We make cleaning equipment and sell it through dealers to hospitals, hotels and stations.
They ask for a mobile disinfection spray robot that fogs empty rooms by itself; we expect to sell 500 a year.

1. Carry 16 L of water-based disinfectant (peroxide or hypochlorous). Fog output adjustable up to 3 L/h, in drops under 10 microns, sent out all round from at least 1.1 m above the floor.
2. Drive at 0.8 m/s and run 3 hours on a charge at a middle fog setting. Stay under 60 V DC, so that dealers can service it.
3. Full or empty, climb 1 in 8 ramps and cross 8 mm sills on damp floors (friction 0.3). With the power off it must stay put on the ramp, yet one person must be able to push a dead robot on the level with under 50 N.
4. At most 420 mm wide, 1,500 mm high and 50 kg empty. It must turn on the spot in an 850 mm passage.
5. See obstacles at shin height over at least 240 degrees.
6. Charge on our dock: two sprung contacts on the centre line, 92 and 114 mm above the floor, 42 V, 4 A.
7. A 7 inch touch screen 0.9 to 1.1 m up, for a standing user, with a stop button within reach. The button cuts driving and fog, and releasing it restarts nothing.
8. Fill from above, in place. The tank lifts off without tools or spills, even full. Liquid that overflows inside must not wet the electrics.
9. Dealers reach the fuses and change the battery with hand tools, leaving the liquid side alone.
10. Works cost under 2,500 euros. Bought tooling must pay back within three years' sales.

We are a sheet-metal and assembly shop. We have no budget for press tools, and two fitters do all the assembly.

The designer's answer:

**What the ramp asks of the tyres**

I start with the weight. At 43 kg dry, with 16 kg in the tank and about 1 kg in the fogger, the robot presses on the floor with about 600 N. A 1 in 8 ramp is 7.1 degrees; I size for 8. That takes 600 × sin 8° = 84 N, plus about 12 N of rolling resistance. On a damp floor the friction is only 0.3, so grip decides the running gear, not power.

To turn in the passage, the two drive wheels belong in the middle, with castors at the corners. Bolted rigidly to one plate, six wheels would leave the drive wheels hanging at the foot of a ramp. Sprung drive wheels cure that, but a spring set to half the empty weight still gives only 211 N when the tank is full, and holding on the ramp would then take a friction of 84/211 = 0.40.

So each side gets a rocker that carries the drive wheel and the front castor, and the body stands on two pivots and the rear castors. The pivot is 55 mm ahead of the axle and the trailing front castor touches 120 mm ahead of the pivot, so the tyre takes 120/175 = 69% of the pivot's load. Together the tyres carry about 305 N of 600, and their share follows the tank. Uphill, weight moves to the rear castors. The tyres' pull, 132 mm below the pivot, presses them down again and about makes up for it. The rocker swings 7 degrees each way onto rubber buffers.

The price of this layout is overhang. With the tank full, one tyre (153 N) and its castor (70 N) stand well outboard of the bushes. The outer bush carries (153 × 80 + 70 × 88)/20 = 920 N, and the 12 mm journal sees 14 N m, or 83 MPa. Stainless 303 yields at 190 MPa or more, so it takes that at rest. The journal's shoulder is drawn sharp and needs a radius; jolts and fatigue have to be worked out. The carrier is milled 6061, as it needs a reamed bore and a close seat for the axle; the arm is 8 mm laser-cut S355. One arch serves left and right because it has shaft seats at both ends, and the arm is simply turned over.

Each wheel needs 96 × 0.07/2 = 3.4 N m at 8 degrees. A 5.5 inch hub motor gives 4 N m rated and 10 at peak without gears, so I drop the geared motor with its coupling and extra bearings. Spring-applied brakes of 5 N m each hold 143 N at the tyres against 84. Hand levers behind the guards release them. With 92 N of grip on a damp floor, a full robot stops from 0.8 m/s in 60 × 0.64/(2 × 92) = 0.21 m.

**Fog without a flood**

Pressure nozzles make drops that are too coarse, and air-assisted ones need a compressor. Ultrasonic discs at 1.7 MHz give drops of about 0.34 × (8π × 0.072/(1000 × (1.7 × 10⁶)²))^⅓ = 2.9 microns. Six discs of 0.5 L/h make the 3 L/h.

The discs want a few centimetres of liquid over them, but 16 L stand 140 mm deep. The tank therefore feeds a shallow bath below it. A sealed tank that feeds by its own vacuum would lose its level whenever someone opened it to fill it, so I use a float valve, with a normally closed solenoid valve ahead of it. If the float valve fails, and the solenoid valve or the level switch too, liquid leaves through an overflow whose lip is 10 mm under the rim of the air duct. It runs down a pipe moulded through the base onto the deck, and what gets through the deck's openings leaves under its front skirt. The shell's top has only two cable openings, each with a sealed gland.

The tank's outlet valve closes itself before its spout leaves the seal, so the tank can be lifted full once the pipe is drawn out. Its four legs enter the bath's corners one way only.

A fan blows the mist up a 75 mm pipe to four nozzles at 90 degrees. Their mouths are centred about 1,310 mm up, and they rise by 14 degrees so that condensate runs back. Pipe and nozzles are sawn from stock PVC tube and cemented.

**Steel below, mouldings above**

A moulded chassis would need very large tools that 1,500 robots can't repay. Folded 1.5 mm DC01 on a 3 mm floor plate suits our own shop and needs none. Bare stainless would stand peroxide, though hypochlorous mist can pit it, and the cost aim speaks for powder-coated mild steel. How long the coat lasts in the mist is to be tested. The fogger is another matter: chimney, sump, bath and spigots welded up from sheet would be all seams. There I accept moulds, in ABS for base and tank and PP for the bath.

The tank's weight goes down the deck's skirt straight onto the shell's side walls. The lidar looks out of a slot 200 to 255 mm up, and the slot's back is a wedge of two 45 degree walls, which leaves 270 degrees. At the rear, two nickel-plated brass strips sit at the dock's heights on an acetal plate; diodes keep them dead when undocked.

The screen stands on a welded frame behind the tank, tilted 30 degrees from upright. The frame is two laser-cut faces with strips between them, and power, data and stop cables climb inside its middle post. The stop button's two contacts each drop a latch of their own, and only the computer can set the two again, once it has seen both drop. One latch cuts the power of drives, brakes and fogger. The other takes away the motor driver's enable, the brake relay and the fogger's enable, so either alone ends driving and fog.

**Building and opening it**

Running gear, motor driver, sensors and board tray go on the open floor plate. The welded shell is lowered over them and screwed from below. Deck, frame and head follow, then fogger base, bath, tank and pipe. The bath's leads and hoses have slack to lift it by 180 mm. A hatch in the rear wall opens on the fuses, and the battery comes down on a door in the floor held by four screws. Two fitters must build 500 a year, about one robot each per working day; whether they can has to be worked out.

**Check against the brief**

1. Tank 16 L and outlet height: met. Output, drop size and spread: to be tested.
2. Speed: met, 110 rpm on a 140 mm tyre. Run time: 37 × 10.4 = 385 Wh at 120 W gives 3.2 hours from a new pack, a thin margin; to be tested. Once the pack has lost 7% it misses 3 hours, so it needs cells of more than 2.6 Ah. At full fog while driving, 180 W leaves a little over 2. Voltage: 42 V at most, met.
3. Ramp: 7.1 degrees take (74 + 12)/305 = 0.28, too near 0.3 to count as shown while the 12 N are an estimate; to be tested. A start at the set 0.3 m/s² takes 0.34 and slips: missed, until ramp starts are held under 0.09 m/s². Holding: met by the brakes, 143 N against 74; grip takes 74/305 = 0.24 of 0.3, to be tested. Sills: rolling, lifting the tyres' load by 8 mm takes about 0.29 m/s; to be tested. From standstill a drive wheel against the edge needs a friction of 0.52, so on a damp sill that is missed. The front castors need roughly 0.3, also at the limit. After a stop at a sill the robot must therefore back off and take a run; how far, and how it looks behind itself, has to be worked out. Pushing: about 12 N with the brakes released; to be tested.
4. Width 370 mm over the gusset screws and up to 415 with both rear castors swung out, height 1,325 mm, 43 kg: met. With their swivels 145 mm from the middle, both rear castors turned outward by hand would take 425, just over, so they stand at 140: 2 × (140 + 67.5) = 415, and the 1.1 mm of play that each plate has on its screws makes that 417 at most. The head overhangs the back and sweeps a 730 mm circle: met.
5. View of 270 degrees: met.
6. Contact heights: met. Docking: to be tested.
7. Screen centre at 996 mm, stop button at 1,050: met. Latch: met in the wiring, but the computer must also wait for a fresh command, which is still to be programmed. A button with one contact and a dark green head would be no certified emergency stop, so I use a certified one, red on yellow with two contacts, and a latch for each. That either latch alone stops the robot: to be tested.
8. Filling and tool-free lifting: met, though the tank rises only 175 mm before it has to come forward from under the head. Spills and overflow: to be tested. What leaves under the front skirt runs down past the open lidar slot, so the nose needs a drip edge. Dry electrics: missed, as the feed hoses share the space under the bath with the fog board, and a loose hose there could still wet it. That board and the atomizer driver beside it need splash-proof housings, and their cooling has to be worked out.
9. Battery: missed, as the robot must be raised to open the floor. A locking stand must hold those 60 kg off the dealer's hands; how it lifts them has to be worked out. Fuses: one holder lies 150 mm behind the hatch, past the leads, so the reach is to be tested.
10. Works cost and the moulds' payback: not costed; both have to be before release. Coated mild steel, gearless wheels, shared left and right pieces and sawn tube serve the aim.

One more weak spot is the frame's foot. A 100 N push at the screen puts 100 × 634/2/32 = 990 N on each of the gussets' deck screws, before the foot helps. A hard lean could make that joint slip, so the screws' grip has to be worked out, their 32 mm spacing widened if it falls short, and the joint tested.

**Changes still to be made**

The changes asked for under 2, 3, 7, 8 and 9, and to the pivot shaft, aren't yet in the model that follows. They hold up its release.

design.py (build123d, millimetres) builds the pieces and their assembly, and ends with product, the parts list, where each made piece names the folder of its shop programs. Its other words: bodies: what moves as one, the first standing still; joins: how the copies of a body hold; joints: a tree, each at 0 in the pose drawn; holds_by: the pair that keeps a setting, or hand, or load; flexible: thin and springy; stops: copies that meet at the end of a range; rolls: how it runs on the floor; cables: drawn only; order: each copy with the way it comes from, and how far; show: about six seconds of the product at work; along: threaded on before the wire is fixed; in_place: wound, tied or threaded where it sits; carries: the load of its use; yearly: how many are made in a year; spec: the ratings, loads, sizes and flows of such a product; drives: what moves each axis; tools: tool points with their payload. Part 1 of 4:

FILE: design.py
"""Mobile disinfection spray robot: x forward, y to its left, the origin on the floor under the middle of the base."""

import functools
import math

from build123d import *


# ---- Sheet and screws
SHEET, DECK_T, FLOOR_T = 1.5, 2, 3  # an inside bend radius is one thickness unless another is given
CLEAR = {3: 3.4, 4: 4.5, 5: 5.5, 6: 6.6, 10: 11}  # clearance holes, ISO 273
CLINCH = {3: (4.2, 6.3, 1.5), 4: (5.4, 7.9, 2), 5: (6.4, 8.7, 2), 6: (8.7, 11, 4)}  # self-clinching nuts: hole, body, height
PILOT = {2.9: 2.4, 3.5: 2.8}  # holes for tapping screws in plastic
PITCH = {3: 0.5, 4: 0.7, 6: 1, 10: 1.5}
NUT_H = 3.2  # ISO 4032, M4

# ---- Base shell
LENGTH, WIDTH = 540, 360
X_END, Y_SIDE = LENGTH / 2, WIDTH / 2
Z_FLOOR, Z_TOP = 100, 350
Z_SKIRT = Z_FLOOR + FLOOR_T
SLOT_Z, SLOT_X, SLOT_TIP = (200, 255), 35, 175  # lidar slot: floor and roof, back at the sides and in the middle
BUMPER_R = 25
FRONT_WINDOW, FRONT_WINDOW_Z = (80, 26), 133
FLANGE_L, FLANGE_W = 300, 20
BUMPER_FLANGE_L, BUMPER_FLANGE_Y = 60, 105
NOSE_SCREWS = [(195, -165), (195, 165)]  # close the holes that the shell hangs by while it is coated
SIDE_HOLE = (-18, 125)
HATCH, HATCH_Z, HATCH_T, HATCH_RIM = (200, 98), 287, 1, 9
HATCH_LAP = 5  # the opening is this much smaller all round, but for a lug at each screw
TAB_W, TAB_Z = 120, 62
DOCK_CAMERA, DOCK_CAMERA_Z = (64, 44), 180
IR_EYE, IR_EYE_Z = (32, 16), 138
CONTACT, CONTACT_T, CONTACT_Z, CONTACT_STUD = (90, 14), 3, (114, 92), 28
DOCK_W, DOCK_Z, DOCK_T, DOCK_STUD_Y = 100, (64, 208), 4, 42
DISH_AT, DISH_D, DISH_DEEP, DISH_EAR = (85, 165), 60, 10, 41
JACK_AT, POWER_BUTTON_AT = (-78, 171), (-113, 171)

# ---- Running gear
# On each side a rocker carries the drive wheel and the front castor; the robot stands on the two pivots and the rear castors. So the tyres keep half of its weight, full or empty, and up an 8 degree ramp too.
# The front castors keep a load up to 0.17 g, which is a start of 0.3 m/s2 on that ramp; beyond it a rocker only rides on its buffer, and no end lifts under 0.3 g.
CASTOR_X, CASTOR_Y, CASTOR_D, CASTOR_W, CASTOR_TRAIL = 205, 140, 75, 25, 30
CASTOR_PLATE, CASTOR_HOLES, CASTOR_T, CASTOR_WASHER_T = (77, 67), (61.5, 51.5), 2.5, 1.6  # the stock 75 mm castor
FRONT_CASTOR_Y, CASTOR_WELL, CASTOR_STEM = 138, (88, 76), 15  # the front pair stands 2 further in, to rise through the floor
GUARD_L, GUARD_Y, GUARD_Z = 180, (100, 177), 30
WHEEL_D, WHEEL_W, TRACK, AXLE_D, AXLE_FLAT, AXLE_L = 140, 45, 260, 15, 6, 90  # 5.5 inch hub motor
AXLE_Z = WHEEL_D / 2
WHEEL_WELL, WHEEL_WELL_Y = (-77, 72), (102.5, 156)  # the wheel swings 8 fore and aft, and its cover's screw heads turn on the inner side
BRAKE_D, BRAKE_Z, RELEASE_X, RELEASE_L, RELEASE_TURN = 84, (-50, -24), -48, 52, 25  # on the motor's inner side; its lever is reached behind the guard
PIVOT_X, PIVOT_Z, ROCK = 55, 132, 7  # the foot and the crest of an 8 degree ramp take 6.5 degrees
CARRIER_Y, CARRIER_W, CARRIER_Z, CARRIER_NOSE, STEM_W = 60, 30, (120, 160), 72, 44
STEM_Z = AXLE_Z - AXLE_FLAT + 0.5  # the axle's flat stands 0.5 proud, so the clamp squeezes it
CARRIER_LEVELS, CARRIER_RADII, AXLE_SEAT = [z - AXLE_Z for z in (STEM_Z, *CARRIER_Z)], [1, 7, 3, 1, 1, 1], AXLE_D + 0.1
CLAMP, CLAMP_T, CLAMP_HOLES = (48, 36), 8, (28, 16)  # its screws take 4 N m
BUSH_BORE, BUSH_D, BUSH_L, BUSH_CHAMFER, BUSH_FLANGE = 12, 14, 12, 1, 1
ARCH_X, ARCH_FOOT, ARCH_Y, ARCH_Z = 87, 112, (101, 157.5), 154  # housing over each tyre, which also carries the pivot
SHAFT_D, SHAFT_SEAT, PILOT_SEAT, END_PLAY = 16, 16.1, 9, 0.4  # both seats are reamed in line after bending
JOURNAL, SHAFT_PILOT = (BUSH_BORE - 0.02, CARRIER_W + 2 * BUSH_FLANGE + END_PLAY), (PILOT_SEAT - 0.04, 2.5)  # diameter and length
SHAFT_Y = CARRIER_Y + JOURNAL[1] / 2
SHAFT_L = ARCH_Y[1] - FLOOR_T - SHAFT_Y
ARM_Z, ARM_T, ARM_HOLES, ARM_HOLES_X, ARM_NOSE_R = CARRIER_Z[1], 8, (72, 16), 26, 17
BUFFER, BUFFER_SPACER, BUFFER_ARM, BUFFER_Y = (25, 30), (13, 15), 87, 22  # two buffers under each arm meet the floor at the ends of its swing
WASHER_T = 1.6  # ISO 7093, M6
MOTOR_LEAD = (-64, 19)
GROMMET, SLIT_GROMMET = (19, 16), (25, 8)  # hole and bore; a plug passes the first's bore, and the second's bare hole
TAP_DEPTH, DRILL_DEPTH, MOUTH_D, BREAK = 14, 17, 6.6, 0.5  # blind M6 holes and chamfers
TAPPED_M6 = [(0, DRILL_DEPTH), (2.5, DRILL_DEPTH), (2.5, TAP_DEPTH), (3, TAP_DEPTH), (3, MOUTH_D / 2 - 3), (MOUTH_D / 2, 0)]

# ---- Electrics in the base
BATTERY, BATTERY_X, BATTERY_SOCKET, STRAP_W, STRAP_FOOT = (75, 190, 70), 127, (-28, -60), 25, 22
PAD, PAD_R, PAD_T, PAD_SQUEEZED = (44, 180), 5, 4, 2.8  # soft foam, 10 kPa at this squeeze
BATTERY_Z = Z_FLOOR + PAD_SQUEEZED
STRAP_Z = BATTERY_Z + BATTERY[2] + PAD_SQUEEZED
DOOR_PANELS = [((83, 171), 197), ((112, 162), 248), ((69, 100), 100)]  # from and to along x, and width: middle, side tongues, rear tongue
LIDAR_X, LIDAR_BASE, LIDAR_Z, LIDAR_HOLES = 217, 66, 160, (34, 48)
STAND_X, STAND_W, STAND_FOOT = (187, 244), 124, 19
CAMERA_HOLES = 45
DRIVER, DRIVER_X, DRIVER_HOLES = (97, 150, 31), -160, (56, 138)
PILLAR_D, PILLAR_L = 12, 140  # boards and plugs stand above the hatch's sill
TRAY, TRAY_X, TRAY_LIP, STANDOFF = (140, 280), -150, 14, 8
TRAY_Z = Z_SKIRT + PILLAR_L
BOARD_Z, BOARD_T, BOARD_R = TRAY_Z + STANDOFF, 1.6, 3
COMPUTER, COMPUTER_Y, COMPUTER_HOLES = (120, 104, 34), 70, (100, 114)
POWER_BOARD, POWER_BOARD_Y, POWER_HOLES = (120, 130), -70, (110, 120)
FUSE_AT = (32.6, -32)
POWER_PLUGS = {"battery": (50, -36), "drives": (50, -6), "fogger": (51, 22), "brake": (26, 58), "signals": (-16, 57), "computer": (-36, 57),
               "head": (-52, 24), "stop": (-52, 10), "dock": (-52, -8), "socket": (-52, -25), "button": (-52, -42)}

# ---- Deck, frame and head
DECK_H, DECK_FRONT, DECK_GAP = 27, 170, 0.5
Z_DECK = Z_TOP + DECK_H
DECK_SLOT, DECK_SLOT_AT = (100, 5), (138, 83)
DRAIN_X, SIDE_Z = -91, 362
WEEP_X, WEEP_D = -10, 5  # notch in the skirt
SPILL_GAP = 2  # under the whole front skirt: what is spilt through the deck runs out over the nose
PLUG_GROMMET = (30, 24)  # hole and bore in the deck
GLAND_D, GLAND_HOLE, GLAND_H, GLAND_BORE, LEAD_D = 16, 16.2, 23, 10, 6  # M16 glands seal the only two openings of the shell's top
FRAME_D, FRAME_TOP, POST_W, MID_POST_W, SHOULDER_R, WINDOW_R = 30, 935, 35, 25, 30, 12
FRAME_X, FRAME_H = -X_END + FRAME_D / 2, FRAME_TOP - Z_TOP
DECK_REAR = -X_END + FRAME_D + DECK_GAP
GUSSET_L, GUSSET_H = 100, 97
GUSSET_ON_FRAME, GUSSET_ON_DECK = [(FRAME_X, SIDE_Z), (FRAME_X, 430)], [(-210, SIDE_Z), (-178, SIDE_Z)]
HEAD_W, HEAD_H, HEAD_X, HEAD_R, HEAD_FLANGE = 205, 113, (-98, 97), 3, 34
SCREEN_TILT, FACE_TILT = 30, 18
HEAD_TOP_X = (HEAD_X[0] + HEAD_H * math.tan(math.radians(SCREEN_TILT)), HEAD_X[1] - HEAD_H * math.tan(math.radians(FACE_TILT)))
GLASS, LCD, ACTIVE, SCREEN_UP = (180, 112), (165, 100), (154, 86), 68  # 7 inch panel
TOWER_AT, CAM_TOWER_D, CAM_TOWER_H, CAM_BOSS_R, CAM_HOLES = 16, 65, 55, 27, 25
WINDOW_D, WINDOW_T = 20, 1  # over the ceiling camera
STOP_Y, STOP_D, STOP_TRAVEL, STOP_RING = -68, 30, 3, (45, 20.6)

# ---- Fogger: its origin is on the pipe's axis, in the seam between base and tank
FOG_X, FOG_SEAM = -35, 525
FOG_L, FOG_W, FOG_R, FOG_CHAMFER, TANK_H, FOG_BASE_H = 364, 344, 30, 12, 233, 141
WALL, THIN_WALL, DRAFT = 3, 2.5, 1  # the draft leans the walls in by 4 at the top
FOOT_Z, FOG_FOOT_D = Z_DECK - FOG_SEAM, 34
LIMITER_D, LIMITER_FLANGE = 9, 1.5
COVER, COVER_DEEP, RIB_PITCH, TRIM_Z, GRIP_Z = (268, 264), 4, 13.5, 210, 176
FILLER, FILLER_Y, FILLER_SKIRT = (150, 44), 95, 12
FINGER_GAP, FINGER_X = (50, 18), 98  # between the halves of the cover
FINGER_WELL, WELL_DEEP = (50, 34), 9  # in the tank's roof, under that gap
LEVEL_WINDOW, LEVEL_Z = (20, 130), 96
PANEL, PANEL_Z, PANEL_T, RECESS = (140, 92), -57, 2, 1.5
KNOB_D, KNOB_H, KNOB_RIM, TICK = 46, 15, (49, 2), (1.5, 4)
GRILLE, GRILLE_Z, GRILLE_T, VENT, VENT_PITCH, VENTS = (136, 92), -57, 2, (36, 3), (41, 5.5), (3, 13)
GRILLE_NOTCH = (36, 16)
VENT_DROP, FILTER, HOOK_L = 6, (122, 70, 6), 13
TANK_FLOOR_Z, RIB_H, RIB_GRID, CHIMNEY_D, HOOD_D, HOOD_Z = 20, 15, 60, 78, 110, -25  # 16 L stand 140 deep
HOOD_SLOTS, HOOD_SLOT_W, HOOD_SLOT_Z = 8, 22, 1  # they reach above the overflow, and leave the air 3,800 mm2 at the highest level that fogs
MOUTH_WALL, FLOOR_FLANGE, GLUE_GAP = 1.8, 3, 0.4  # the floor's flange seats on a shoulder in the tank's mouth
LEG_D, LEG_Z, SUMP_D, SUMP_Z = 22, -65, 30, 16
BASIN_Z, LIP_Z, DUCT_Z, BAFFLE_D, BAFFLE_T, BAFFLE_Z = -8, 7, 8, 84, 2, 3
BATH, BATH_AT, BATH_R, BATH_Z, BATH_DEEP = (204, 174), (0, 15), 12, -68, 35  # off centre, so that the tank's legs go in one way only
OVERFLOW_AT, OVERFLOW_Z, OVERFLOW_BORE = (0, -97), -2, 12  # 31 over the bath and beside its middle, where braking doesn't lift the level
DOWNPIPE_D, DOWNPIPE_Z, DOWNPIPE_LAP = 33, -16, 8  # moulded in the base; the overflow's spout only dips into it
DISC_R, DISCS, DISC_D, GASKET_D, GASKET_H, DISC_BOSS_R, DISC_BOSS_L = 29, 6, 20, 26, 10, 36, 8.5
TANK_SEAL, TANK_SEAL_Z, RIM_T = (4, 4), -2.8, 3.1  # the empty tank's weight squeezes the foam by 30%
LIP_INSET, LEDGE_Z = WALL + GLUE_GAP + RIM_T + 0.8, TANK_SEAL_Z - THIN_WALL
FAN, FAN_T, FAN_HOLES, FAN_X, FAN_DROP = 60, 25, 50, -138, 10
# The liquid runs through a strainer and the tank's valve into a socket of the basin, then through a solenoid valve and a float valve, either of which holds it back alone.
VALVE_AT, SWITCH_AT, DRAIN_AT, LEAD_AT = (-30, 143), (42, 74), (DRAIN_X - FOG_X, -54), (30, 95)
SEAT_SEAL, SOCKET_TOP, SOCKET_BORE, SOCKET_Z, PIN_Z = (14, 24, 8), 1, 17, -18, -9  # the socket's pin holds the tank's valve open
FEED_AT, SOLENOID_Z, SOLENOID_HOLES = (VALVE_AT[0] - 5.5, VALVE_AT[1]), BASIN_Z - 10, [(50.5, -7), (50.5, 7)]
HOSE_D, SPIGOT_D, SPIGOT_BORE, BARB_L = 9, 7.4, 4, 12  # for silicone hose 6 x 9
FLOAT_TOE, FLOAT_ARM, FLOAT_PIVOT_Z, FLOAT_DROP = 12, 60, -19, 13  # a see-saw: the rising float presses its toe on the seat
RISER_AT = (BATH_AT[0] - FLOAT_ARM - FLOAT_TOE, 76)  # the float lies beside the bath's middle, so that a ramp lets nothing more in
ATOMIZER, ATOMIZER_X, ATOMIZER_HOLES = (64, 150, 30), -112, (52, 138)
FOG_BOARD, FOG_BOARD_X, FOG_BOARD_HOLES = (80, 100), 100, (70, 90)
FOG_PLUGS = {"supply": (-12, 42), "atomizer": (-32, 20), "fan": (33, 20.75), "valve": (-32, -12), "level": (-32, -28), "knob": (14, -42)}
BOSS_Z = -FOG_BASE_H + WALL + 10

# ---- Mist pipe
PIPE_D, PIPE_WALL, NOZZLE_D, NOZZLE_WALL = 75, 2, 25, 1.5  # PVC pipe to EN 1329 and EN 1452
FLARE_D, FLARE_H, PIPE_SEAT, SPIGOT_L = 120, 32, 9, 24
O_RING, O_RING_Z, GROOVE_D, GROOVE_W = (64, 2), -8, 65, 2.7  # 50 Shore A, greased, and squeezed by 14% in the chimney
FLARE_Z = TANK_H - COVER_DEEP
HUB_D, HUB_H, HUB_TOP, HUB_SEAT = 82, 53, 1298, 12
PIPE_L = HUB_TOP - HUB_H + HUB_SEAT - (FOG_SEAM + FLARE_Z + PIPE_SEAT)
NOZZLES, NOZZLE_RISE, NOZZLE_Z, NOZZLE_SEAT, NOZZLE_SOCKET, NOZZLE_TIP = 4, 14, 20, 32, 67, 192
SOCKET_D, SOCKET_WALL, CEMENT = 30, 2.45, 0.1  # sleeves cemented into a drilled cap


def grid(along, across, at=(0, 0)):
    """Four places at the corners of a rectangle."""
    return [(at[0] + i * along / 2, at[1] + j * across / 2) for i in (-1, 1) for j in (-1, 1)]


def ring(radius, count, start=0):
    return [(radius * math.cos(a := math.radians(start + k * 360 / count)), radius * math.sin(a)) for k in range(count)]


def both_sides(places):
    return [(x, side * y) for side in (1, -1) for x, y in places]


def about(size, middle=0):
    return (middle - size / 2, middle + size / 2)


def lean(height, degrees=DRAFT):
    return height * math.tan(math.radians(degrees))


# ---- Hole patterns
CASTORS, FRONT_CASTORS = both_sides([(-CASTOR_X, CASTOR_Y)]), both_sides([(CASTOR_X, FRONT_CASTOR_Y)])
CASTOR_SCREWS = [p for at in CASTORS for p in grid(*CASTOR_HOLES, at)]
PIVOT = [(PIVOT_X, PIVOT_Z)]
ARM_SCREWS = grid(*ARM_HOLES, (ARM_HOLES_X, CARRIER_Y))
BUFFERS = [(PIVOT_X + BUFFER_ARM, FRONT_CASTOR_Y), (PIVOT_X - BUFFER_ARM, BUFFER_Y)]
ARCH_SCREWS = grid(GUARD_L + 20, 22, (0, sum(ARCH_Y) / 2))  # they hold the guard too
SHELL_SCREWS = both_sides([*[(x, Y_SIDE - 12) for x in (-130, 0, 130)], (X_END - 12, BUMPER_FLANGE_Y)])
DOOR_SCREWS = both_sides([(152, 115), (78, 40)])
PILLARS = grid(90, 184, (DRIVER_X, 0))
DRIVER_SCREWS = grid(*DRIVER_HOLES, (DRIVER_X, 0))
STRAP_SCREWS = both_sides([(BATTERY_X, BATTERY[1] / 2 + 14)])
STAND_SCREWS = both_sides([(STAND_X[0] - 11, 52), (STAND_X[1] + 11, 52)])
LIDAR_SCREWS = grid(*LIDAR_HOLES, (LIDAR_X, 0))
CAMERA_SCREWS = [(y, FRONT_WINDOW_Z) for y in about(CAMERA_HOLES)]
COMPUTER_SCREWS = grid(*COMPUTER_HOLES, (TRAY_X, COMPUTER_Y))
POWER_SCREWS = grid(*POWER_HOLES, (TRAY_X, POWER_BOARD_Y))
HATCH_SCREWS = [(y * (HATCH[0] / 2 - HATCH_RIM), z) for y in (-1, 0, 1) for z in about(HATCH[1] - 2 * HATCH_RIM, HATCH_Z)]
DOCK_STUDS = [(y, z) for z in (DOCK_CAMERA_Z, IR_EYE_Z, DOCK_Z[0] + 8) for y in about(2 * DOCK_STUD_Y)]
CONTACT_STUDS = [(y, z) for z in CONTACT_Z for y in about(2 * CONTACT_STUD)]
DISH_STUDS = [(DISH_AT[0], z) for z in about(2 * DISH_EAR, DISH_AT[1])]
DECK_SCREWS = [(DECK_FRONT - 12, 0), *both_sides([(DECK_FRONT - 12, 162), (-195, 162), (FOG_X, 140)])]
HEAD_SCREWS = [(0, y) for y in (-80, -35, 35, 80)]
HOOD_SCREWS = both_sides([(HEAD_X[0] + 24, 70), (HEAD_X[1] - 22, 70)])
CAM_TOWER_SCREWS = [(TOWER_AT + x, y) for x, y in ring(CAM_BOSS_R, 3)]
FOG_FEET = grid(256, 240)
BASIN_POSTS = grid(150, 240)
ATOMIZER_SCREWS = grid(*ATOMIZER_HOLES, (ATOMIZER_X, 0))
FOG_BOARD_SCREWS = grid(*FOG_BOARD_HOLES, (FOG_BOARD_X, 0))
FAN_SCREWS = grid(FAN_HOLES, FAN_HOLES, (FAN_X, 0))
DISC_SCREWS = ring(DISC_BOSS_R, DISCS, 30)
LEGS = grid(BATH[0] - 2 * BATH_R, BATH[1] - 2 * BATH_R, BATH_AT)
FINGER_PLACES = [(x, 0) for x in about(2 * FINGER_X)]
SOLENOID_SCREWS = [(FEED_AT[0] + x, FEED_AT[1] + y) for x, y in SOLENOID_HOLES]
PLUG_AT = (FOG_X + LEAD_AT[0], LEAD_AT[1])
GLANDS = [PLUG_AT, (FRAME_X, 0)]

# ---- Faces that parts are built on and seated on
SIDE = Plane.XZ  # x and z; its third axis is -y
END = Plane.YZ  # y and z; its third axis is x
SIN, COS = math.sin(math.radians(DRAFT)), math.cos(math.radians(DRAFT))
LEVEL_FACE = Plane((FOG_L / 2 - lean(LEVEL_Z), 0, LEVEL_Z), (0, 1, 0), (COS, 0, SIN))
PANEL_FACE = Plane((FOG_L / 2 + lean(PANEL_Z), 0, PANEL_Z), (0, 1, 0), (COS, 0, -SIN))
GRILLE_FACE = Plane((-FOG_L / 2 - lean(GRILLE_Z), 0, GRILLE_Z), (0, -1, 0), (-COS, 0, -SIN))
SLOPE = Vector(math.sin(math.radians(SCREEN_TILT)), 0, math.cos(math.radians(SCREEN_TILT)))
SCREEN_FACE = Plane(Vector(HEAD_X[0], 0, 0) + SLOPE * SCREEN_UP, (0, -1, 0), (-SLOPE.Z, 0, SLOPE.X))
NOZZLE_AXES = [Plane((0, 0, NOZZLE_Z), (-y, x, 0), (x, y, lean(1, NOZZLE_RISE))) for x, y in ring(1, NOZZLES, 45)]
CUT, KEEP = Mode.SUBTRACT, Mode.INTERSECT


# ---------------------------------------------------------------- Features, used inside a BuildPart


def pad(face, span, at=((0, 0),), plane=Plane.XY, mode=Mode.ADD, taper=0):
    """Extrudes a face from one level of the plane to another, at each place; taper narrows it on the way."""
    way = 1 if span[1] > span[0] else -1
    face = face if face.normal_at().Z * way > 0 else -face
    faces = [plane * (Pos(u, v, span[0]) * face) for u, v in at]
    extrude(faces, amount=abs(span[1] - span[0]), dir=plane.z_dir * way, taper=taper, mode=mode)


def outline(points, radii=None):
    """A face through the corners, each rounded by its radius."""
    face = Face(Wire.make_polygon([Vector(*p) for p in points]))
    for point, radius in zip(points, radii or ()):
        if radius:
            face = face.fillet_2d(radius, [min(face.vertices(), key=lambda v: math.dist((v.X, v.Y), point))])
    return face


def rectangle(width, height, radius=0):
    face = Face.make_rect(width, height)
    return face.fillet_2d(radius, face.vertices()) if radius else face


def oblong(width, height):
    """A slot with round ends."""
    radius, reach = min(width, height) / 2, abs(width - height) / 2
    ends = [Edge.make_three_point_arc((s * reach, -s * radius), (s * (reach + radius), 0), (s * reach, s * radius)) for s in (1, -1)]
    sides = [Edge.make_line((s * reach, s * radius), (-s * reach, s * radius)) for s in (1, -1)]
    return Face(Wire([ends[0], sides[0], ends[1], sides[1]])).rotate(Axis.Z, 90 if height > width else 0)


def hexagon(flats):
    return outline(ring(flats / math.sqrt(3), 6))


def block(u, v, w, mode=Mode.ADD, radius=0, plane=Plane.XY, taper=0):
    """A box between the limits u, v and w of the plane."""
    pad(rectangle(abs(u[1] - u[0]), abs(v[1] - v[0]), radius), w, [(sum(u) / 2, sum(v) / 2)], plane, mode, taper)


def turned(profile, at=((0, 0),), plane=Plane.XY, mode=Mode.ADD):
    """Revolves a profile of (radius, level) at each place."""
    solid = Solid.revolve(Plane.XZ * outline(profile), 360, Axis.Z)
    add([plane * (Pos(u, v) * solid) for u, v in at], mode=mode)


def boss(diameter, span, at=((0, 0),), plane=Plane.XY, mode=Mode.ADD, taper=0):
    """A round from one level to another; taper narrows it on the way."""
    far = diameter / 2 - lean(abs(span[1] - span[0]), taper)
    turned([(0, span[0]), (diameter / 2, span[0]), (far, span[1]), (0, span[1])], at, plane, mode)


def hole(diameter, span, at=((0, 0),), plane=Plane.XY, taper=0):
    boss(diameter, span, at, plane, CUT, taper)


def sleeve(outside, inside, span, plane=Plane.XY):
    turned([(inside / 2, span[0]), (outside / 2, span[0]), (outside / 2, span[1]), (inside / 2, span[1])], plane=plane)


def rims(builder, z):
    """The round edges at this level."""
    return builder.edges().filter_by(GeomType.CIRCLE).filter_by_position(Axis.Z, z - 0.01, z + 0.01)


def folded(points, thickness, span, plane=Plane.XY, radius=None):
    """Bent sheet: the points run along one of its faces, and the metal lies to their left."""
    radius = radius or thickness
    near = [Vector(*p) for p in points]
    lefts = [Vector(-(b - a).Y, (b - a).X).normalized() for a, b in zip(near, near[1:])]
    pairs = list(zip([lefts[0], *lefts], [*lefts, lefts[-1]]))
    far = [p + (a + b) * (thickness / (1 + a.dot(b))) for p, (a, b) in zip(near, pairs)]
    turns = [a.cross(b).Z for a, b in pairs]
    radii = [[radius + thickness * (turn * side > 0) if abs(turn) > 1e-6 else 0 for turn in turns] for side in (1, -1)]
    pad(outline([(p.X, p.Y) for p in near + far[::-1]], radii[0] + radii[1][::-1]), span, plane=plane)


THROUGH = (-1000, 1000)


# ---------------------------------------------------------------- Chassis


def make_floor_plate():
    x, y = X_END - 0.5, Y_SIDE - 0.5
    with BuildPart() as plate:
        pad(outline([(-x, -y), (x, -y), (x, y), (-x, y)], [2, BUMPER_R - 0.5, BUMPER_R - 0.5, 2]), (Z_FLOOR, Z_SKIRT))
        block((-X_END - 10, -X_END + SHEET + 0.5), about(TAB_W + 3), THROUGH, CUT)  # backs the contacts' tab against the dock's push
        block((-X_END - 10, -X_END + 26), about(DOCK_W + 4), THROUGH, CUT, 4)  # room for the charging contacts
        pad(rectangle(BATTERY[0] + 6, BATTERY[1] + 4, 3), THROUGH, [(BATTERY_X, 0)], mode=CUT)  # the battery comes out below
        pad(rectangle(STRAP_W + 3, BATTERY[1] + 2 * STRAP_FOOT + 5, 2), THROUGH, [(BATTERY_X, 0)], mode=CUT)
        for side in (1, -1):
            block(WHEEL_WELL, [side * y for y in WHEEL_WELL_Y], THROUGH, CUT, 5)
            block(about(BRAKE_D + 8), (side * (TRACK / 2 + BRAKE_Z[0] - 4), side * TRACK / 2), THROUGH, CUT, 4)
            block(about(STEM_W + 14), (side * (CARRIER_Y - CARRIER_W / 2 - 3), side * TRACK / 2), THROUGH, CUT, 4)
        pad(oblong(*CASTOR_WELL), THROUGH, [(x + 2, y) for x, y in FRONT_CASTORS], mode=CUT)
        hole(SLIT_GROMMET[0], THROUGH, both_sides([MOTOR_LEAD]))
        hole(CLINCH[6][0], THROUGH, CASTOR_SCREWS)
        hole(CLINCH[4][0], THROUGH, DRIVER_SCREWS + DOOR_SCREWS + STAND_SCREWS)
        hole(CLEAR[6], THROUGH, PILLARS)
        hole(CLEAR[6] + 1, THROUGH, both_sides(ARCH_SCREWS))  # wide, for the bends' scatter; a jig sets the pivots in line
        hole(CLEAR[4] + 1, THROUGH, SHELL_SCREWS)  # wide, for the weldment's scatter
    return plate.part


def make_shell_wall():
    """Both sides and the rounded bumper in one piece."""
    joint = X_END - 2 * BUMPER_R
    corners = [(-X_END, Z_SKIRT), (joint, Z_SKIRT), (joint, SLOT_Z[0]), (SLOT_X, SLOT_Z[0]), (SLOT_X, SLOT_Z[1]), (X_END, SLOT_Z[1]), (X_END, Z_TOP), (-X_END, Z_TOP)]
    with BuildPart() as wall:
        pad(outline(corners, [0] * 6 + [2 * SHEET] * 2), (-Y_SIDE, -Y_SIDE + SHEET), plane=SIDE)
        block(about(FLANGE_L + 2 * SHEET), (Z_SKIRT - 1, Z_SKIRT + 4), THROUGH, CUT, plane=SIDE)  # bend reliefs
        folded([(Y_SIDE - FLANGE_W, Z_SKIRT), (Y_SIDE, Z_SKIRT), (Y_SIDE, Z_SKIRT + 4)], SHEET, about(FLANGE_L), END)
        pad(rectangle(22, 14, 3), THROUGH, [(PIVOT_X, Y_SIDE - FLANGE_W)], mode=CUT)  # passes the pivot's screw as the shell is lowered
        hole(3, THROUGH, [SIDE_HOLE], SIDE)
        mirror(about=Plane.XZ)
        folded([(joint, -Y_SIDE), (X_END, -Y_SIDE), (X_END, Y_SIDE), (joint, Y_SIDE)], SHEET, (Z_SKIRT, SLOT_Z[0]), radius=BUMPER_R - SHEET)
        pad(rectangle(*FRONT_WINDOW, 3), (joint, X_END), [(0, FRONT_WINDOW_Z)], END, CUT)
        for y in about(2 * BUMPER_FLANGE_Y):
            block(about(BUMPER_FLANGE_L + 2 * SHEET, y), (Z_SKIRT - 1, Z_SKIRT + 4), (joint, X_END), CUT, plane=END)
            folded([(X_END - FLANGE_W, Z_SKIRT), (X_END, Z_SKIRT), (X_END, Z_SKIRT + 4)], SHEET, about(BUMPER_FLANGE_L, -y), SIDE)
        hole(CLINCH[4][0], (Z_SKIRT, Z_SKIRT + SHEET), SHELL_SCREWS)
    return wall.part


def hatch_opening():
    """As large as the hatch covers, with a lug for each of its screws."""
    (y, z), (lug_y, lug_z) = [[size / 2 - rim for size in HATCH] for rim in (HATCH_LAP, 2 * HATCH_RIM)]
    quarter = [(y, lug_z), (lug_y, lug_z), (lug_y, z), (HATCH_RIM, z), (HATCH_RIM, lug_z)]
    half = [*quarter, *[(-u, v) for u, v in quarter[::-1]]]
    return outline([*half, *[(-u, -v) for u, v in half]], [5] * 20)


def make_shell_top():
    """Nose, top and rear wall in one piece."""
    rear, top = (-X_END, -X_END + SHEET), (Z_TOP - SHEET, Z_TOP)
    with BuildPart() as shell:
        folded([(X_END, SLOT_Z[1]), (X_END, Z_TOP), (-X_END, Z_TOP), (-X_END, Z_SKIRT)], SHEET, about(WIDTH - 2 * SHEET), SIDE)
        block(about(TAB_W), (TAB_Z, Z_SKIRT + 10), rear, radius=2, plane=END)
        hole(GLAND_HOLE, top, GLANDS)  # cables to fogger and head
        hole(CLINCH[4][0], top, DECK_SCREWS + NOSE_SCREWS)  # their threads take sealant
        pad(hatch_opening(), rear, [(0, HATCH_Z)], END, CUT)
        hole(CLINCH[3][0], rear, HATCH_SCREWS, END)
        pad(rectangle(DOCK_CAMERA[0] + 1, DOCK_CAMERA[1] + 1, 1), rear, [(0, DOCK_CAMERA_Z)], END, CUT)
        pad(rectangle(IR_EYE[0] + 1, IR_EYE[1] + 1, 1), rear, [(0, IR_EYE_Z)], END, CUT)
        pad(oblong(CONTACT[0] + 4, CONTACT[1] + 4), rear, [(0, z) for z in CONTACT_Z], END, CUT)
        hole(4, rear, DOCK_STUDS + DISH_STUDS, END)
        hole(DISH_D + 4.5, rear, [DISH_AT], END)
        hole(12.3, rear, [JACK_AT], END)  # M12 socket
        hole(22.3, rear, [POWER_BUTTON_AT], END)  # 22 mm button
    return shell.part


def slot_plate(corner_radius):
    """Outline of the slot's floor and roof, which reach 10 behind its wedge-shaped back."""
    x, y, back, tip = X_END - SHEET, Y_SIDE - SHEET, SLOT_X - 22, SLOT_TIP - 10
    half = [(x, y), (back, y), (back, y - 8), (back + 14, y - 8), (tip, y - 8 - (tip - back - 14))]
    return outline([*half, *[(u, -v) for u, v in half[::-1]]], [corner_radius, *[0] * 8, corner_radius])


def make_slot_floor():
    with BuildPart() as plate:
        pad(slot_plate(BUMPER_R - SHEET), (SLOT_Z[0] - SHEET, SLOT_Z[0]))
        pad(rectangle(LIDAR_BASE + 3, LIDAR_BASE + 3, 7), THROUGH, [(LIDAR_X, 0)], mode=CUT)
    return plate.part


def make_slot_roof():
    with BuildPart() as plate:
        pad(slot_plate(0), (SLOT_Z[1], SLOT_Z[1] + SHEET))
    return plate.part


def make_slot_back():
    """Two walls at 45 degrees leave the lidar 270 degrees; their lips lie on the side walls."""
    y = Y_SIDE - SHEET
    half = [(SLOT_TIP, y - (SLOT_TIP - SLOT_X)), (SLOT_X, y), (SLOT_X - 16, y)]
    with BuildPart() as back:
        folded([*[(u, -v) for u, v in half[::-1]], *half], SHEET, SLOT_Z)
    return back.part


def make_hatch():
    with BuildPart() as hatch:
        pad(rectangle(*HATCH, 4), (0, HATCH_T))
        hole(CLEAR[3], THROUGH, [(y, z - HATCH_Z) for y, z in HATCH_SCREWS])
    return hatch.part


def make_wheel_guard():
    x, under = GUARD_L / 2, Z_FLOOR - SHEET
    with BuildPart() as guard:
        folded([(x, GUARD_Y[0]), (x, GUARD_Y[1]), (-x, GUARD_Y[1]), (-x, GUARD_Y[0])], SHEET, (GUARD_Z, Z_FLOOR - 5))
        block(about(GUARD_L - 8), (GUARD_Y[1] - SHEET, GUARD_Y[1]), (GUARD_Z, Z_FLOOR - 0.5))
        ears = (-GUARD_Y[1] + 5, -GUARD_Y[0])
        folded([(x, Z_FLOOR - 5), (x, under), (x + 20, under)], SHEET, ears, SIDE)
        folded([(-x - 20, under), (-x, under), (-x, Z_FLOOR - 5)], SHEET, ears, SIDE)
        hole(CLEAR[6] + 1, THROUGH, ARCH_SCREWS)
    return guard.part


def arch_blank():
    corner, flat, ends = 2 * FLOOR_T + 0.5, ARCH_Z - 2 * FLOOR_T - 1, ARCH_X - FLOOR_T  # relief between the bends
    half = [(ends, ARCH_Z - FLOOR_T), (ends, Z_SKIRT), (ARCH_FOOT, Z_SKIRT)]
    with BuildPart() as arch:
        folded([*[(-x, z) for x, z in half[::-1]], *half], FLOOR_T, (corner - ARCH_Y[1], -corner - ARCH_Y[0]), SIDE)
        folded([(ARCH_Y[1], Z_SKIRT), (ARCH_Y[1], ARCH_Z), (ARCH_Y[0], ARCH_Z), (ARCH_Y[0], Z_SKIRT)], FLOOR_T, about(2 * (ARCH_X - corner)), END)
        for y in (ARCH_Y[0], ARCH_Y[1] - FLOOR_T):
            block(about(2 * ARCH_X), (y, y + FLOOR_T), (Z_SKIRT, flat))
        for x in (-ARCH_X, ends):
            block((x, x + FLOOR_T), (ARCH_Y[0] + FLOOR_T + 0.5, ARCH_Y[1] - FLOOR_T - 0.5), (Z_SKIRT + 2 * FLOOR_T + 1, flat))
        hole(BRAKE_D + 28, (-ARCH_Y[0], -ARCH_Y[0] - FLOOR_T), [(0, AXLE_Z)], SIDE)  # the brake swings in here
        hole(CLINCH[6][0], THROUGH, ARCH_SCREWS)
    return arch.part


ARCH_SEATS = [(x, PIVOT_Z) for x in about(2 * PIVOT_X)]


def make_wheel_arch():
    """Keeps what the tyre throws off out of the base, and holds the pivot shaft; it has seats at both ends, to serve left and right."""
    with BuildPart() as arch:
        add(arch_blank())
        hole(SHAFT_SEAT, (-ARCH_Y[0], -ARCH_Y[0] - FLOOR_T), ARCH_SEATS, SIDE)
        hole(PILOT_SEAT, (-ARCH_Y[1], FLOOR_T - ARCH_Y[1]), ARCH_SEATS, SIDE)
    return arch.part


def carrier_corners():
    """Anticlockwise from the front of the foot."""
    foot, low, high = CARRIER_LEVELS
    return [(STEM_W / 2, foot), (STEM_W / 2, low), (CARRIER_NOSE, low), (CARRIER_NOSE, high), (-STEM_W / 2, high), (-STEM_W / 2, foot)]


def make_wheel_carrier():
    """Its origin lies on the wheel's axis; its nose turns on the pivot shaft, and its top takes the rocker arm."""
    (foot, _, high), r, y = CARRIER_LEVELS, BUSH_D / 2, CARRIER_W / 2
    with BuildPart() as carrier:
        pad(outline(carrier_corners(), CARRIER_RADII), about(CARRIER_W), plane=SIDE)
        pad(oblong(AXLE_SEAT, 2 * AXLE_SEAT), THROUGH, [(0, AXLE_D / 2 - AXLE_SEAT)], SIDE, CUT)
        turned([(0, -y), (r + BUSH_CHAMFER, -y), (r, BUSH_CHAMFER - y), (r, y - BUSH_CHAMFER), (r + BUSH_CHAMFER, y), (0, y)], [(PIVOT_X, PIVOT_Z - AXLE_Z)], SIDE, CUT)  # H7 seat of the bushes
        turned([(x, foot + z) for x, z in TAPPED_M6] + [(0, foot)], grid(*CLAMP_HOLES), mode=CUT)
        turned([(x, high - z) for x, z in TAPPED_M6] + [(0, high)], grid(*ARM_HOLES, (ARM_HOLES_X, 0)), mode=CUT)
    return carrier.part


def make_rocker_arm():
    """Reaches from the carrier over the arch and past the battery to the front castor. Drawn for the left; turned over, it serves the right."""
    (tail, ear), root, nose = BUFFERS[1], about(CARRIER_W + 14, CARRIER_Y), about(2 * ARM_NOSE_R, FRONT_CASTOR_Y)
    inside, tip = BATTERY_X - BATTERY[0] / 2 - 10, CASTOR_X + ARM_NOSE_R
    corners = [(tail - 13, ear - 13), (tail + 16, ear - 13), (tail + 34, root[0]), (inside, root[0]), (inside, ARCH_Y[0] + 4), (tip, nose[0]), (tip, nose[1]),
               (PIVOT_X - 10, nose[1]), (PIVOT_X - 35, ARCH_Y[0] - 6), (-STEM_W / 2, root[1]), (tail - 13, ear + 10)]
    with BuildPart() as arm:
        pad(outline(corners, [10, 10, 10, 10, 16, 14, 14, 20, 16, 10, 10]), about(ARM_T))
        hole(CLEAR[6], THROUGH, ARM_SCREWS + BUFFERS)
        hole(CLEAR[10], THROUGH, FRONT_CASTORS[:1])
    return arm.part


def make_axle_clamp():
    with BuildPart() as clamp:
        pad(rectangle(*CLAMP, 4), (-CLAMP_T, 0))
        hole(CLEAR[6], THROUGH, grid(*CLAMP_HOLES))
    return clamp.part


def tapped_rod(diameter, length, low=(0, 0), high=(0, 0)):
    """A rod with M6 in both ends; low and high are the diameter and length of a pin that stands out beyond that end of its length."""
    def end(pin, pin_l):
        nose = [(pin / 2 - BREAK, -pin_l), (pin / 2, BREAK - pin_l), (pin / 2, 0)] if pin else []
        return [*[(x, z - pin_l) for x, z in TAPPED_M6], *nose, (diameter / 2 - BREAK, 0), (diameter / 2, BREAK)]

    with BuildPart() as rod:
        turned([*end(*low), *[(x, length - z) for x, z in end(*high)[::-1]]])
    return rod.part


def make_pivot_shaft():
    return tapped_rod(SHAFT_D, SHAFT_L, JOURNAL, SHAFT_PILOT)


def make_pillar():
    return tapped_rod(PILLAR_D, PILLAR_L)


def make_battery_pad():
    with BuildPart() as mat:
        pad(rectangle(*PAD, PAD_R), (0, PAD_T))
    return mat.part


def make_battery_strap():
    x, y = BATTERY[0] / 2 + 0.5, BATTERY[1] / 2 + 0.5
    half = [(y, STRAP_Z), (y, Z_FLOOR), (y + STRAP_FOOT, Z_FLOOR)]
    with BuildPart() as strap:
        folded([*[(-u, z) for u, z in half[::-1]], *half], SHEET, about(STRAP_W), END)
        folded([(-x, STRAP_Z - 16), (-x, STRAP_Z), (x, STRAP_Z), (x, STRAP_Z - 16)], SHEET, about(STRAP_W), SIDE)  # lips hold the pack fore and aft
        hole(CLEAR[4] + 1, THROUGH, [(0, v) for _, v in STRAP_SCREWS])
    return strap.part


def make_battery_door():
    """Carries the pack, and closes the floor from below."""
    with BuildPart() as door:
        for along, width in DOOR_PANELS:
            block(along, about(width), (Z_FLOOR - DECK_T, Z_FLOOR), radius=4)
        hole(CLINCH[4][0], THROUGH, STRAP_SCREWS)
        hole(CLEAR[4] + 0.5, THROUGH, DOOR_SCREWS)
    return door.part


def make_lidar_stand():
    back, front, top = STAND_X[0] + SHEET, STAND_X[1] - SHEET, LIDAR_Z - SHEET
    with BuildPart() as stand:
        folded([(STAND_X[0] - STAND_FOOT, Z_SKIRT), (back, Z_SKIRT), (back, top), (front, top), (front, Z_SKIRT), (STAND_X[1] + STAND_FOOT, Z_SKIRT)], SHEET, about(STAND_W), SIDE)
        hole(CLEAR[4] + 1, THROUGH, STAND_SCREWS)
        hole(CLEAR[3], THROUGH, LIDAR_SCREWS)
        hole(CLEAR[3], (front, STAND_X[1]), CAMERA_SCREWS, END)
        hole(12, (STAND_X[0], back), CAMERA_SCREWS, END)  # lets the driver through
    return stand.part


def make_board_tray():
    (back, front), top = about(TRAY[0], TRAY_X), TRAY_Z + SHEET
    with BuildPart() as tray:
        folded([(front, top - TRAY_LIP), (front, top), (back, top), (back, top - TRAY_LIP)], SHEET, about(TRAY[1]), SIDE)
        hole(CLEAR[6] + 0.4, THROUGH, PILLARS)
        hole(CLINCH[3][0], THROUGH, COMPUTER_SCREWS + POWER_SCREWS)
    return tray.part


def bare_board(size, holes):
    with BuildPart() as board:
        pad(rectangle(*size, BOARD_R), (0, BOARD_T))
        hole(3.2, THROUGH, grid(*holes))
    return board.part


def make_power_board():
    with BuildPart() as board:
        add(bare_board(POWER_BOARD, POWER_HOLES))
        hole(2.4, THROUGH, [FUSE_AT])  # peg of the fuse holder
    return board.part


def make_dock_plate():
    """Insulates the charging contacts from the rear wall; drawn flat, in y and z of the robot."""
    with BuildPart() as plate:
        block(about(DOCK_W), DOCK_Z, (0, DOCK_T), radius=4)
        pad(rectangle(DOCK_CAMERA[0] + 1, DOCK_CAMERA[1] + 1, 1), THROUGH, [(0, DOCK_CAMERA_Z)], mode=CUT)
        pad(rectangle(IR_EYE[0] + 1, IR_EYE[1] + 1, 1), THROUGH, [(0, IR_EYE_Z)], mode=CUT)
        hole(CLEAR[4], THROUGH, DOCK_STUDS + CONTACT_STUDS)
    return plate.part


def make_charging_contact():
    with BuildPart() as contact:
        pad(oblong(*CONTACT), (0, CONTACT_T))
        hole(4, THROUGH, [(x, 0) for x in about(2 * CONTACT_STUD)])
    return contact.part


SOUND_HOLES = [*ring(7, 6), *ring(14, 12)]


def make_speaker_dish():
    """Its flange lies on the inside of the rear wall, at z = 0."""
    r, floor = DISH_D / 2, SHEET - DISH_DEEP
    with BuildPart() as dish:
        pad(oblong(16, 2 * DISH_EAR + 16), (-2, 0))
        turned([(0, floor - 2), (r - 3, floor - 2), (r + 1, -2), (r + 4, -2), (r + 4, 0), (r + 2, 0), (r + 2, SHEET), (0, SHEET)])
        turned([(0, floor), (r - 4.5, floor), (r, SHEET), (0, SHEET)], mode=CUT)
        hole(CLEAR[4], THROUGH, [(0, y) for y in about(2 * DISH_EAR)])
        hole(2, THROUGH, SOUND_HOLES)
    return dish.part


# ---------------------------------------------------------------- Deck, frame and head


def make_deck():
    """Its skirt stands on the shell's side walls, which so carry the full tank; the standoffs hold it down."""
    low, flat, top = Z_TOP, Z_DECK - 2 * DECK_T - 1, (Z_DECK - DECK_T, Z_DECK)
    corner = 2 * DECK_T + 1  # relief between the bends
    with BuildPart() as deck:
        folded([(Y_SIDE, low), (Y_SIDE, Z_DECK), (-Y_SIDE, Z_DECK), (-Y_SIDE, low)], DECK_T, (DECK_REAR + corner, DECK_FRONT - corner), END)
        folded([(DECK_FRONT, low), (DECK_FRONT, Z_DECK), (DECK_REAR, Z_DECK), (DECK_REAR, low)], DECK_T, about(WIDTH - 2 * corner), SIDE)
        for side in (1, -1):
            block((DECK_REAR, DECK_FRONT), (side * Y_SIDE, side * (Y_SIDE - DECK_T)), (low, flat))
        for x in (DECK_REAR, DECK_FRONT - DECK_T):
            block((x, x + DECK_T), about(WIDTH - 2 * DECK_T - 1), (low, flat))
        block((DECK_FRONT - DECK_T, DECK_FRONT), about(WIDTH - 2 * DECK_T - 1), (low, low + SPILL_GAP), CUT)
        hole(CLEAR[4] + 0.5, top, DECK_SCREWS)
        hole(CLINCH[6][0], top, [(FOG_X + x, y) for x, y in FOG_FEET])
        pad(rectangle(*DECK_SLOT[::-1], 1), top, both_sides([DECK_SLOT_AT]), mode=CUT)
        hole(10, top, [(FOG_X, 0)])  # clears the gate mark of the middle foot
        hole(PLUG_GROMMET[0], top, [PLUG_AT])  # the fogger's cable
        pad(oblong(42, 16), top, [(DRAIN_X + 13, DRAIN_AT[1])], mode=CUT)  # its drain hose
        hole(CLINCH[5][0], THROUGH, GUSSET_ON_DECK, SIDE)
        hole(8.3, (Y_SIDE - DECK_T, Y_SIDE), [(DRAIN_X, SIDE_Z)], SIDE)
        hole(WEEP_D, (Y_SIDE - DECK_T, Y_SIDE), [(WEEP_X, low)], SIDE)
    return deck.part


def make_gusset():
    """Drawn flat, in x and z of the robot."""
    x0, x1, z0, z1 = -X_END, -X_END + GUSSET_L, Z_TOP, Z_TOP + GUSSET_H
    with BuildPart() as gusset:
        pad(outline([(x0, z0), (x1, z0), (x1, Z_DECK + 2), (x0 + FRAME_D, z1), (x0, z1)], [2, 2, 4, 4, 4]), (0, DECK_T))
        hole(CLEAR[5] + 0.5, THROUGH, GUSSET_ON_FRAME + GUSSET_ON_DECK)
    return gusset.part


FRAME_INSIDE = about(FRAME_D - 2 * SHEET)
WINDOW_Y, WINDOW_TOP = (MID_POST_W / 2, Y_SIDE - POST_W), FRAME_H - POST_W


def make_frame_face():
    """The frame's pieces have their origin under the middle post."""
    with BuildPart() as face:
        pad(outline([(-Y_SIDE, 0), (Y_SIDE, 0), (Y_SIDE, FRAME_H), (-Y_SIDE, FRAME_H)], [0, 0, SHOULDER_R, SHOULDER_R]), (0, SHEET), plane=END)
        window = [(WINDOW_Y[0], DECK_H), (WINDOW_Y[1], DECK_H), (WINDOW_Y[1], WINDOW_TOP), (WINDOW_Y[0], WINDOW_TOP)]
        pad(outline(window, [0, 0, WINDOW_R, WINDOW_R]), THROUGH, [(0, 0), (-sum(WINDOW_Y), 0)], END, CUT)
    return face.part


def make_frame_band():
    with BuildPart() as band:
        folded([(Y_SIDE, 0), (Y_SIDE, FRAME_H), (-Y_SIDE, FRAME_H), (-Y_SIDE, 0)], SHEET, FRAME_INSIDE, END, SHOULDER_R - SHEET)
        hole(CLINCH[5][0], THROUGH, [(0, z - Z_TOP) for _, z in GUSSET_ON_FRAME], SIDE)
        hole(CLINCH[4][0], THROUGH, HEAD_SCREWS)
        hole(GROMMET[0] + 3, THROUGH)  # cables to the head
    return band.part


def make_window_liner():
    with BuildPart() as liner:
        folded([(WINDOW_Y[0], DECK_H), (WINDOW_Y[0], WINDOW_TOP), (WINDOW_Y[1], WINDOW_TOP), (WINDOW_Y[1], DECK_H)], SHEET, FRAME_INSIDE, END, WINDOW_R)
    return liner.part


def make_frame_sill():
    with BuildPart() as sill:
        block(FRAME_INSIDE, about(WIDTH - 2 * SHEET), (DECK_H - SHEET, DECK_H))
        hole(GROMMET[0], THROUGH)  # cables to the head
    return sill.part


def make_head_plate():
    """The head's pieces have their origin on top of this plate, over the middle post."""
    with BuildPart() as plate:
        block((HEAD_X[0] + 9, HEAD_X[1] - 7), about(HEAD_W - 3), (-DECK_T, 0), radius=3)
        hole(CLEAR[4] + 0.5, THROUGH, HEAD_SCREWS + HOOD_SCREWS)
        hole(GROMMET[0], THROUGH)
    return plate.part


HOOD = [(HEAD_X[1] - HEAD_FLANGE, 0), (HEAD_X[1], 0), (HEAD_TOP_X[1], HEAD_H), (HEAD_TOP_X[0], HEAD_H), (HEAD_X[0], 0), (HEAD_X[0] + HEAD_FLANGE, 0)]

def make_head_hood():
    top = (HEAD_H - SHEET, HEAD_H)
    with BuildPart() as hood:
        folded(HOOD, SHEET, about(HEAD_W), SIDE, HEAD_R)
        pad(rectangle(LCD[0] + 1, LCD[1] + 1, 1), (-SHEET, 0), plane=SCREEN_FACE, mode=CUT)
        hole(CLINCH[4][0], (0, SHEET), HOOD_SCREWS)
        hole(CLEAR[4], top, CAM_TOWER_SCREWS)
        hole(GROMMET[0], top, [(TOWER_AT, 0)])
        hole(16.3, top, [(TOWER_AT, STOP_Y)])  # 16 mm button
    return hood.part


def make_head_cheek():
    """Fills the hood's open end; drawn flat, in x and z of the head."""
    def corner(k, z):
        tilt, way = ((SCREEN_TILT, 1), (FACE_TILT, -1))[k]
        return (HEAD_X[k] + way * (lean(z, tilt) + SHEET / math.cos(math.radians(tilt))), z)

    tongue = (HEAD_X[0] + HEAD_FLANGE + 0.5, HEAD_X[1] - HEAD_FLANGE - 0.5)
    with BuildPart() as cheek:
        pad(outline([corner(0, SHEET), corner(1, SHEET), corner(1, HEAD_H - SHEET), corner(0, HEAD_H - SHEET)], [HEAD_R] * 4), about(SHEET))
        block(tongue, (0.3, 5), about(SHEET))
    return cheek.part


def make_camera_tower():
    roof = CAM_TOWER_H - THIN_WALL
    with BuildPart() as tower:
        boss(CAM_TOWER_D + 1, (0, CAM_TOWER_H), taper=DRAFT)
        fillet(tower.edges().group_by(Axis.Z)[-1], 2)
        hole(CAM_TOWER_D + 1 - 2 * THIN_WALL, (0, roof), taper=DRAFT)
        fillet(rims(tower, roof), 1)
        boss(10, (roof, 0), ring(CAM_BOSS_R, 3), taper=0.5)  # for heat-set inserts M4
        hole(5, (0, roof), ring(CAM_BOSS_R, 3), taper=0.5)
        camera = [(0, y) for y in about(CAM_HOLES)]
        boss(7, (roof, roof - 12), camera, taper=DRAFT)
        hole(PILOT[2.9], (roof - 12, roof - 1), camera, taper=0.5)
        hole(14, (roof, CAM_TOWER_H))  # ceiling camera
        hole(WINDOW_D + 0.4, (CAM_TOWER_H - WINDOW_T, CAM_TOWER_H))
    return tower.part


def make_camera_window():
    with BuildPart() as window:
        boss(WINDOW_D, (0, WINDOW_T))
    return window.part


# ---------------------------------------------------------------- Fogger


@functools.cache
def fogger_body(height, inset=0):
    """The fogger's skin from the seam up to a height (or down, if that is negative), or a surface that far inside it."""
    with BuildPart() as body:
        pad(rectangle(FOG_L - 2 * inset, FOG_W - 2 * inset), (0, abs(height) - inset), taper=DRAFT)
        fillet(body.edges().group_by(Axis.Z)[-1].filter_by(Axis.Y), FOG_R - inset)
        sides = body.faces().sort_by(Axis.Y)
        chamfer([e for face in (sides[0], sides[-1]) for e in face.edges() if e.center().Z > 1], FOG_CHAMFER - 0.6 * inset)
        if height < 0:
            mirror(about=Plane.XY, mode=Mode.REPLACE)
    return body.part


def fogger_plan(inset):
    """Outline of the seam, that far inside the skin."""
    x, y, c = FOG_L / 2 - inset, FOG_W / 2 - inset, FOG_CHAMFER - 0.6 * inset
    return outline([(x, y - c), (x - c, y), (c - x, y), (-x, y - c), (-x, c - y), (c - x, -y), (x - c, -y), (x, c - y)])


@functools.cache
def cover_bed(inset=0):
    """The sunken band that runs from the grip at the back over the tank's top."""
    back, low = -FOG_L / 2 - 20, GRIP_Z - 23 - 1.4 * inset
    with BuildPart() as bed:
        block((back, COVER[0] / 2 + 1 + inset), about(COVER[1] + 2 + 2 * inset), (TANK_H + 1, low), taper=DRAFT)
        pad(outline([(back, low), (back + 50, low + 50), (0, low + 50), (0, low - 1), (back, low - 1)]), THROUGH, plane=SIDE, mode=CUT)
        add(fogger_body(TANK_H, COVER_DEEP + inset), mode=CUT)
    return bed.part


@functools.cache
def tank_room():
    with BuildPart() as room:
        add(fogger_body(TANK_H, WALL))
        add(cover_bed(WALL), mode=CUT)
        pad(rectangle(*[size + 2 * WALL for size in FINGER_WELL], 8 + WALL), (FLARE_Z, FLARE_Z - WELL_DEEP - WALL), FINGER_PLACES, mode=CUT, taper=3)
        pad(fogger_plan(MOUTH_WALL), (0, FLOOR_FLANGE), taper=DRAFT)
    return room.part


CHIMNEY_TOP_D = CHIMNEY_D - 2 * lean(TANK_H - TANK_FLOOR_Z, 0.5)


def make_tank():
    top = (FLARE_Z - WALL, TANK_H)
    with BuildPart() as tank:
        add(fogger_body(TANK_H))
        add(cover_bed(), mode=CUT)
        add(tank_room(), mode=CUT)
        boss(CHIMNEY_TOP_D + 2 * WALL + 1, (FLARE_Z, TANK_H), taper=DRAFT)  # collar round the chimney
        hole(CHIMNEY_TOP_D + 0.4, top, taper=DRAFT)
        pad(rectangle(*FILLER, 12), top, both_sides([(0, FILLER_Y)]), mode=CUT)
        pad(rectangle(*FINGER_WELL, 8), (FLARE_Z, FLARE_Z - WELL_DEEP), FINGER_PLACES, mode=CUT, taper=3)
        pad(oblong(*LEVEL_WINDOW), (1, -RECESS), plane=LEVEL_FACE, mode=CUT)
        pad(oblong(LEVEL_WINDOW[0] - 7, LEVEL_WINDOW[1] - 7), (0, -WALL - 1), plane=LEVEL_FACE, mode=CUT)
    return tank.part


def make_level_window():
    with BuildPart() as window:
        pad(oblong(LEVEL_WINDOW[0] + 6, LEVEL_WINDOW[1] + 6), (-PANEL_T, 0))
    return window.part


def hanging_tube(diameter, wall, span, at=((0, 0),)):
    """A tube that hangs from a moulded floor, drafted inside and out."""
    r, slope = diameter / 2, lean(span[0] - span[1], 0.5)
    turned([(r, span[0]), (r - slope, span[1]), (r - wall + slope, span[1]), (r - wall, span[0])], at)


def make_tank_floor():
    """Bonded into the tank by its rim and flange; the slotted hood gathers the fog into the chimney.
    The lifted tank stands on its legs; in place they reach into the bath's corners, where they bind if it is tilted."""
    under, rim = TANK_FLOOR_Z - WALL, WALL + GLUE_GAP
    with BuildPart() as ribs:
        places, depth = [k * RIB_GRID for k in range(-2, 3)], (under, under - RIB_H)
        pad(rectangle(2.2, FOG_W - 4 * WALL + 2), depth, [(x, 0) for x in (*places, LEGS[0][0], LEGS[-1][0])], taper=DRAFT)
        pad(rectangle(FOG_L - 4 * WALL + 2, 2.2), depth, [(0, y) for y in places], taper=DRAFT)
        pad(rectangle(RIB_GRID, 2.2), depth, LEGS[1::2], taper=DRAFT)
        pad(fogger_plan(WALL), (under, under - RIB_H - 1), mode=KEEP, taper=35)  # their ends clear the basin's lip
        hole(HOOD_D - WALL, THROUGH)
        hole(LEG_D - WALL, THROUGH, LEGS)
        hole(FAN + 10, (0, DUCT_Z + 2), [(FAN_X, 0)], taper=DRAFT)  # and they clear its air duct
    with BuildPart() as floor:
        pad(fogger_plan(rim), (0, TANK_FLOOR_Z), taper=DRAFT)
        pad(fogger_plan(MOUTH_WALL + GLUE_GAP), (0, FLOOR_FLANGE), taper=DRAFT)
        pad(fogger_plan(rim + RIM_T), (0, under), mode=CUT, taper=DRAFT)
        add(ribs.part)
        hanging_tube(HOOD_D, THIN_WALL, (under, HOOD_Z))
        slot = [(-HOOD_SLOT_W / 2, HOOD_SLOT_Z), (HOOD_SLOT_W / 2, HOOD_SLOT_Z), (HOOD_SLOT_W / 2 + 1.5, HOOD_Z - 1), (-HOOD_SLOT_W / 2 - 1.5, HOOD_Z - 1)]
        for x, y in ring(1, HOOD_SLOTS, 180 / HOOD_SLOTS):  # between the ribs
            pad(outline(slot, [3, 3]), (HOOD_D / 2 - 6, HOOD_D / 2 + 1), plane=Plane((0, 0, 0), (-y, x, 0), (x, y, 0)), mode=CUT)
        hanging_tube(LEG_D, WALL, (under, LEG_Z), LEGS)
        boss(CHIMNEY_D, (TANK_FLOOR_Z, TANK_H), taper=0.5)
        fillet(rims(floor, TANK_FLOOR_Z), 1.5)
        hole(CHIMNEY_D - 2 * WALL, (under, TANK_H), taper=0.5)
        hole(CHIMNEY_TOP_D - 2 * WALL + 1.6, (TANK_H, TANK_H - 2), taper=25)  # leads the O-ring in
        boss(SUMP_D + 2 * WALL, (under, SUMP_Z - WALL), [VALVE_AT], taper=3)  # the valve lies in a sump, so that the tank runs empty
        hole(SUMP_D, (TANK_FLOOR_Z, SUMP_Z), [VALVE_AT], taper=3)
        hole(16.3, THROUGH, [VALVE_AT])  # M16 valve
    return floor.part


HOOK_RIBS, NOTCH_Y = both_sides([(0, GRILLE[0] / 2 + 1.7)]), (GRILLE[1] - GRILLE_NOTCH[1]) / 2


@functools.cache
def base_room():
    return fogger_body(-FOG_BASE_H, WALL)
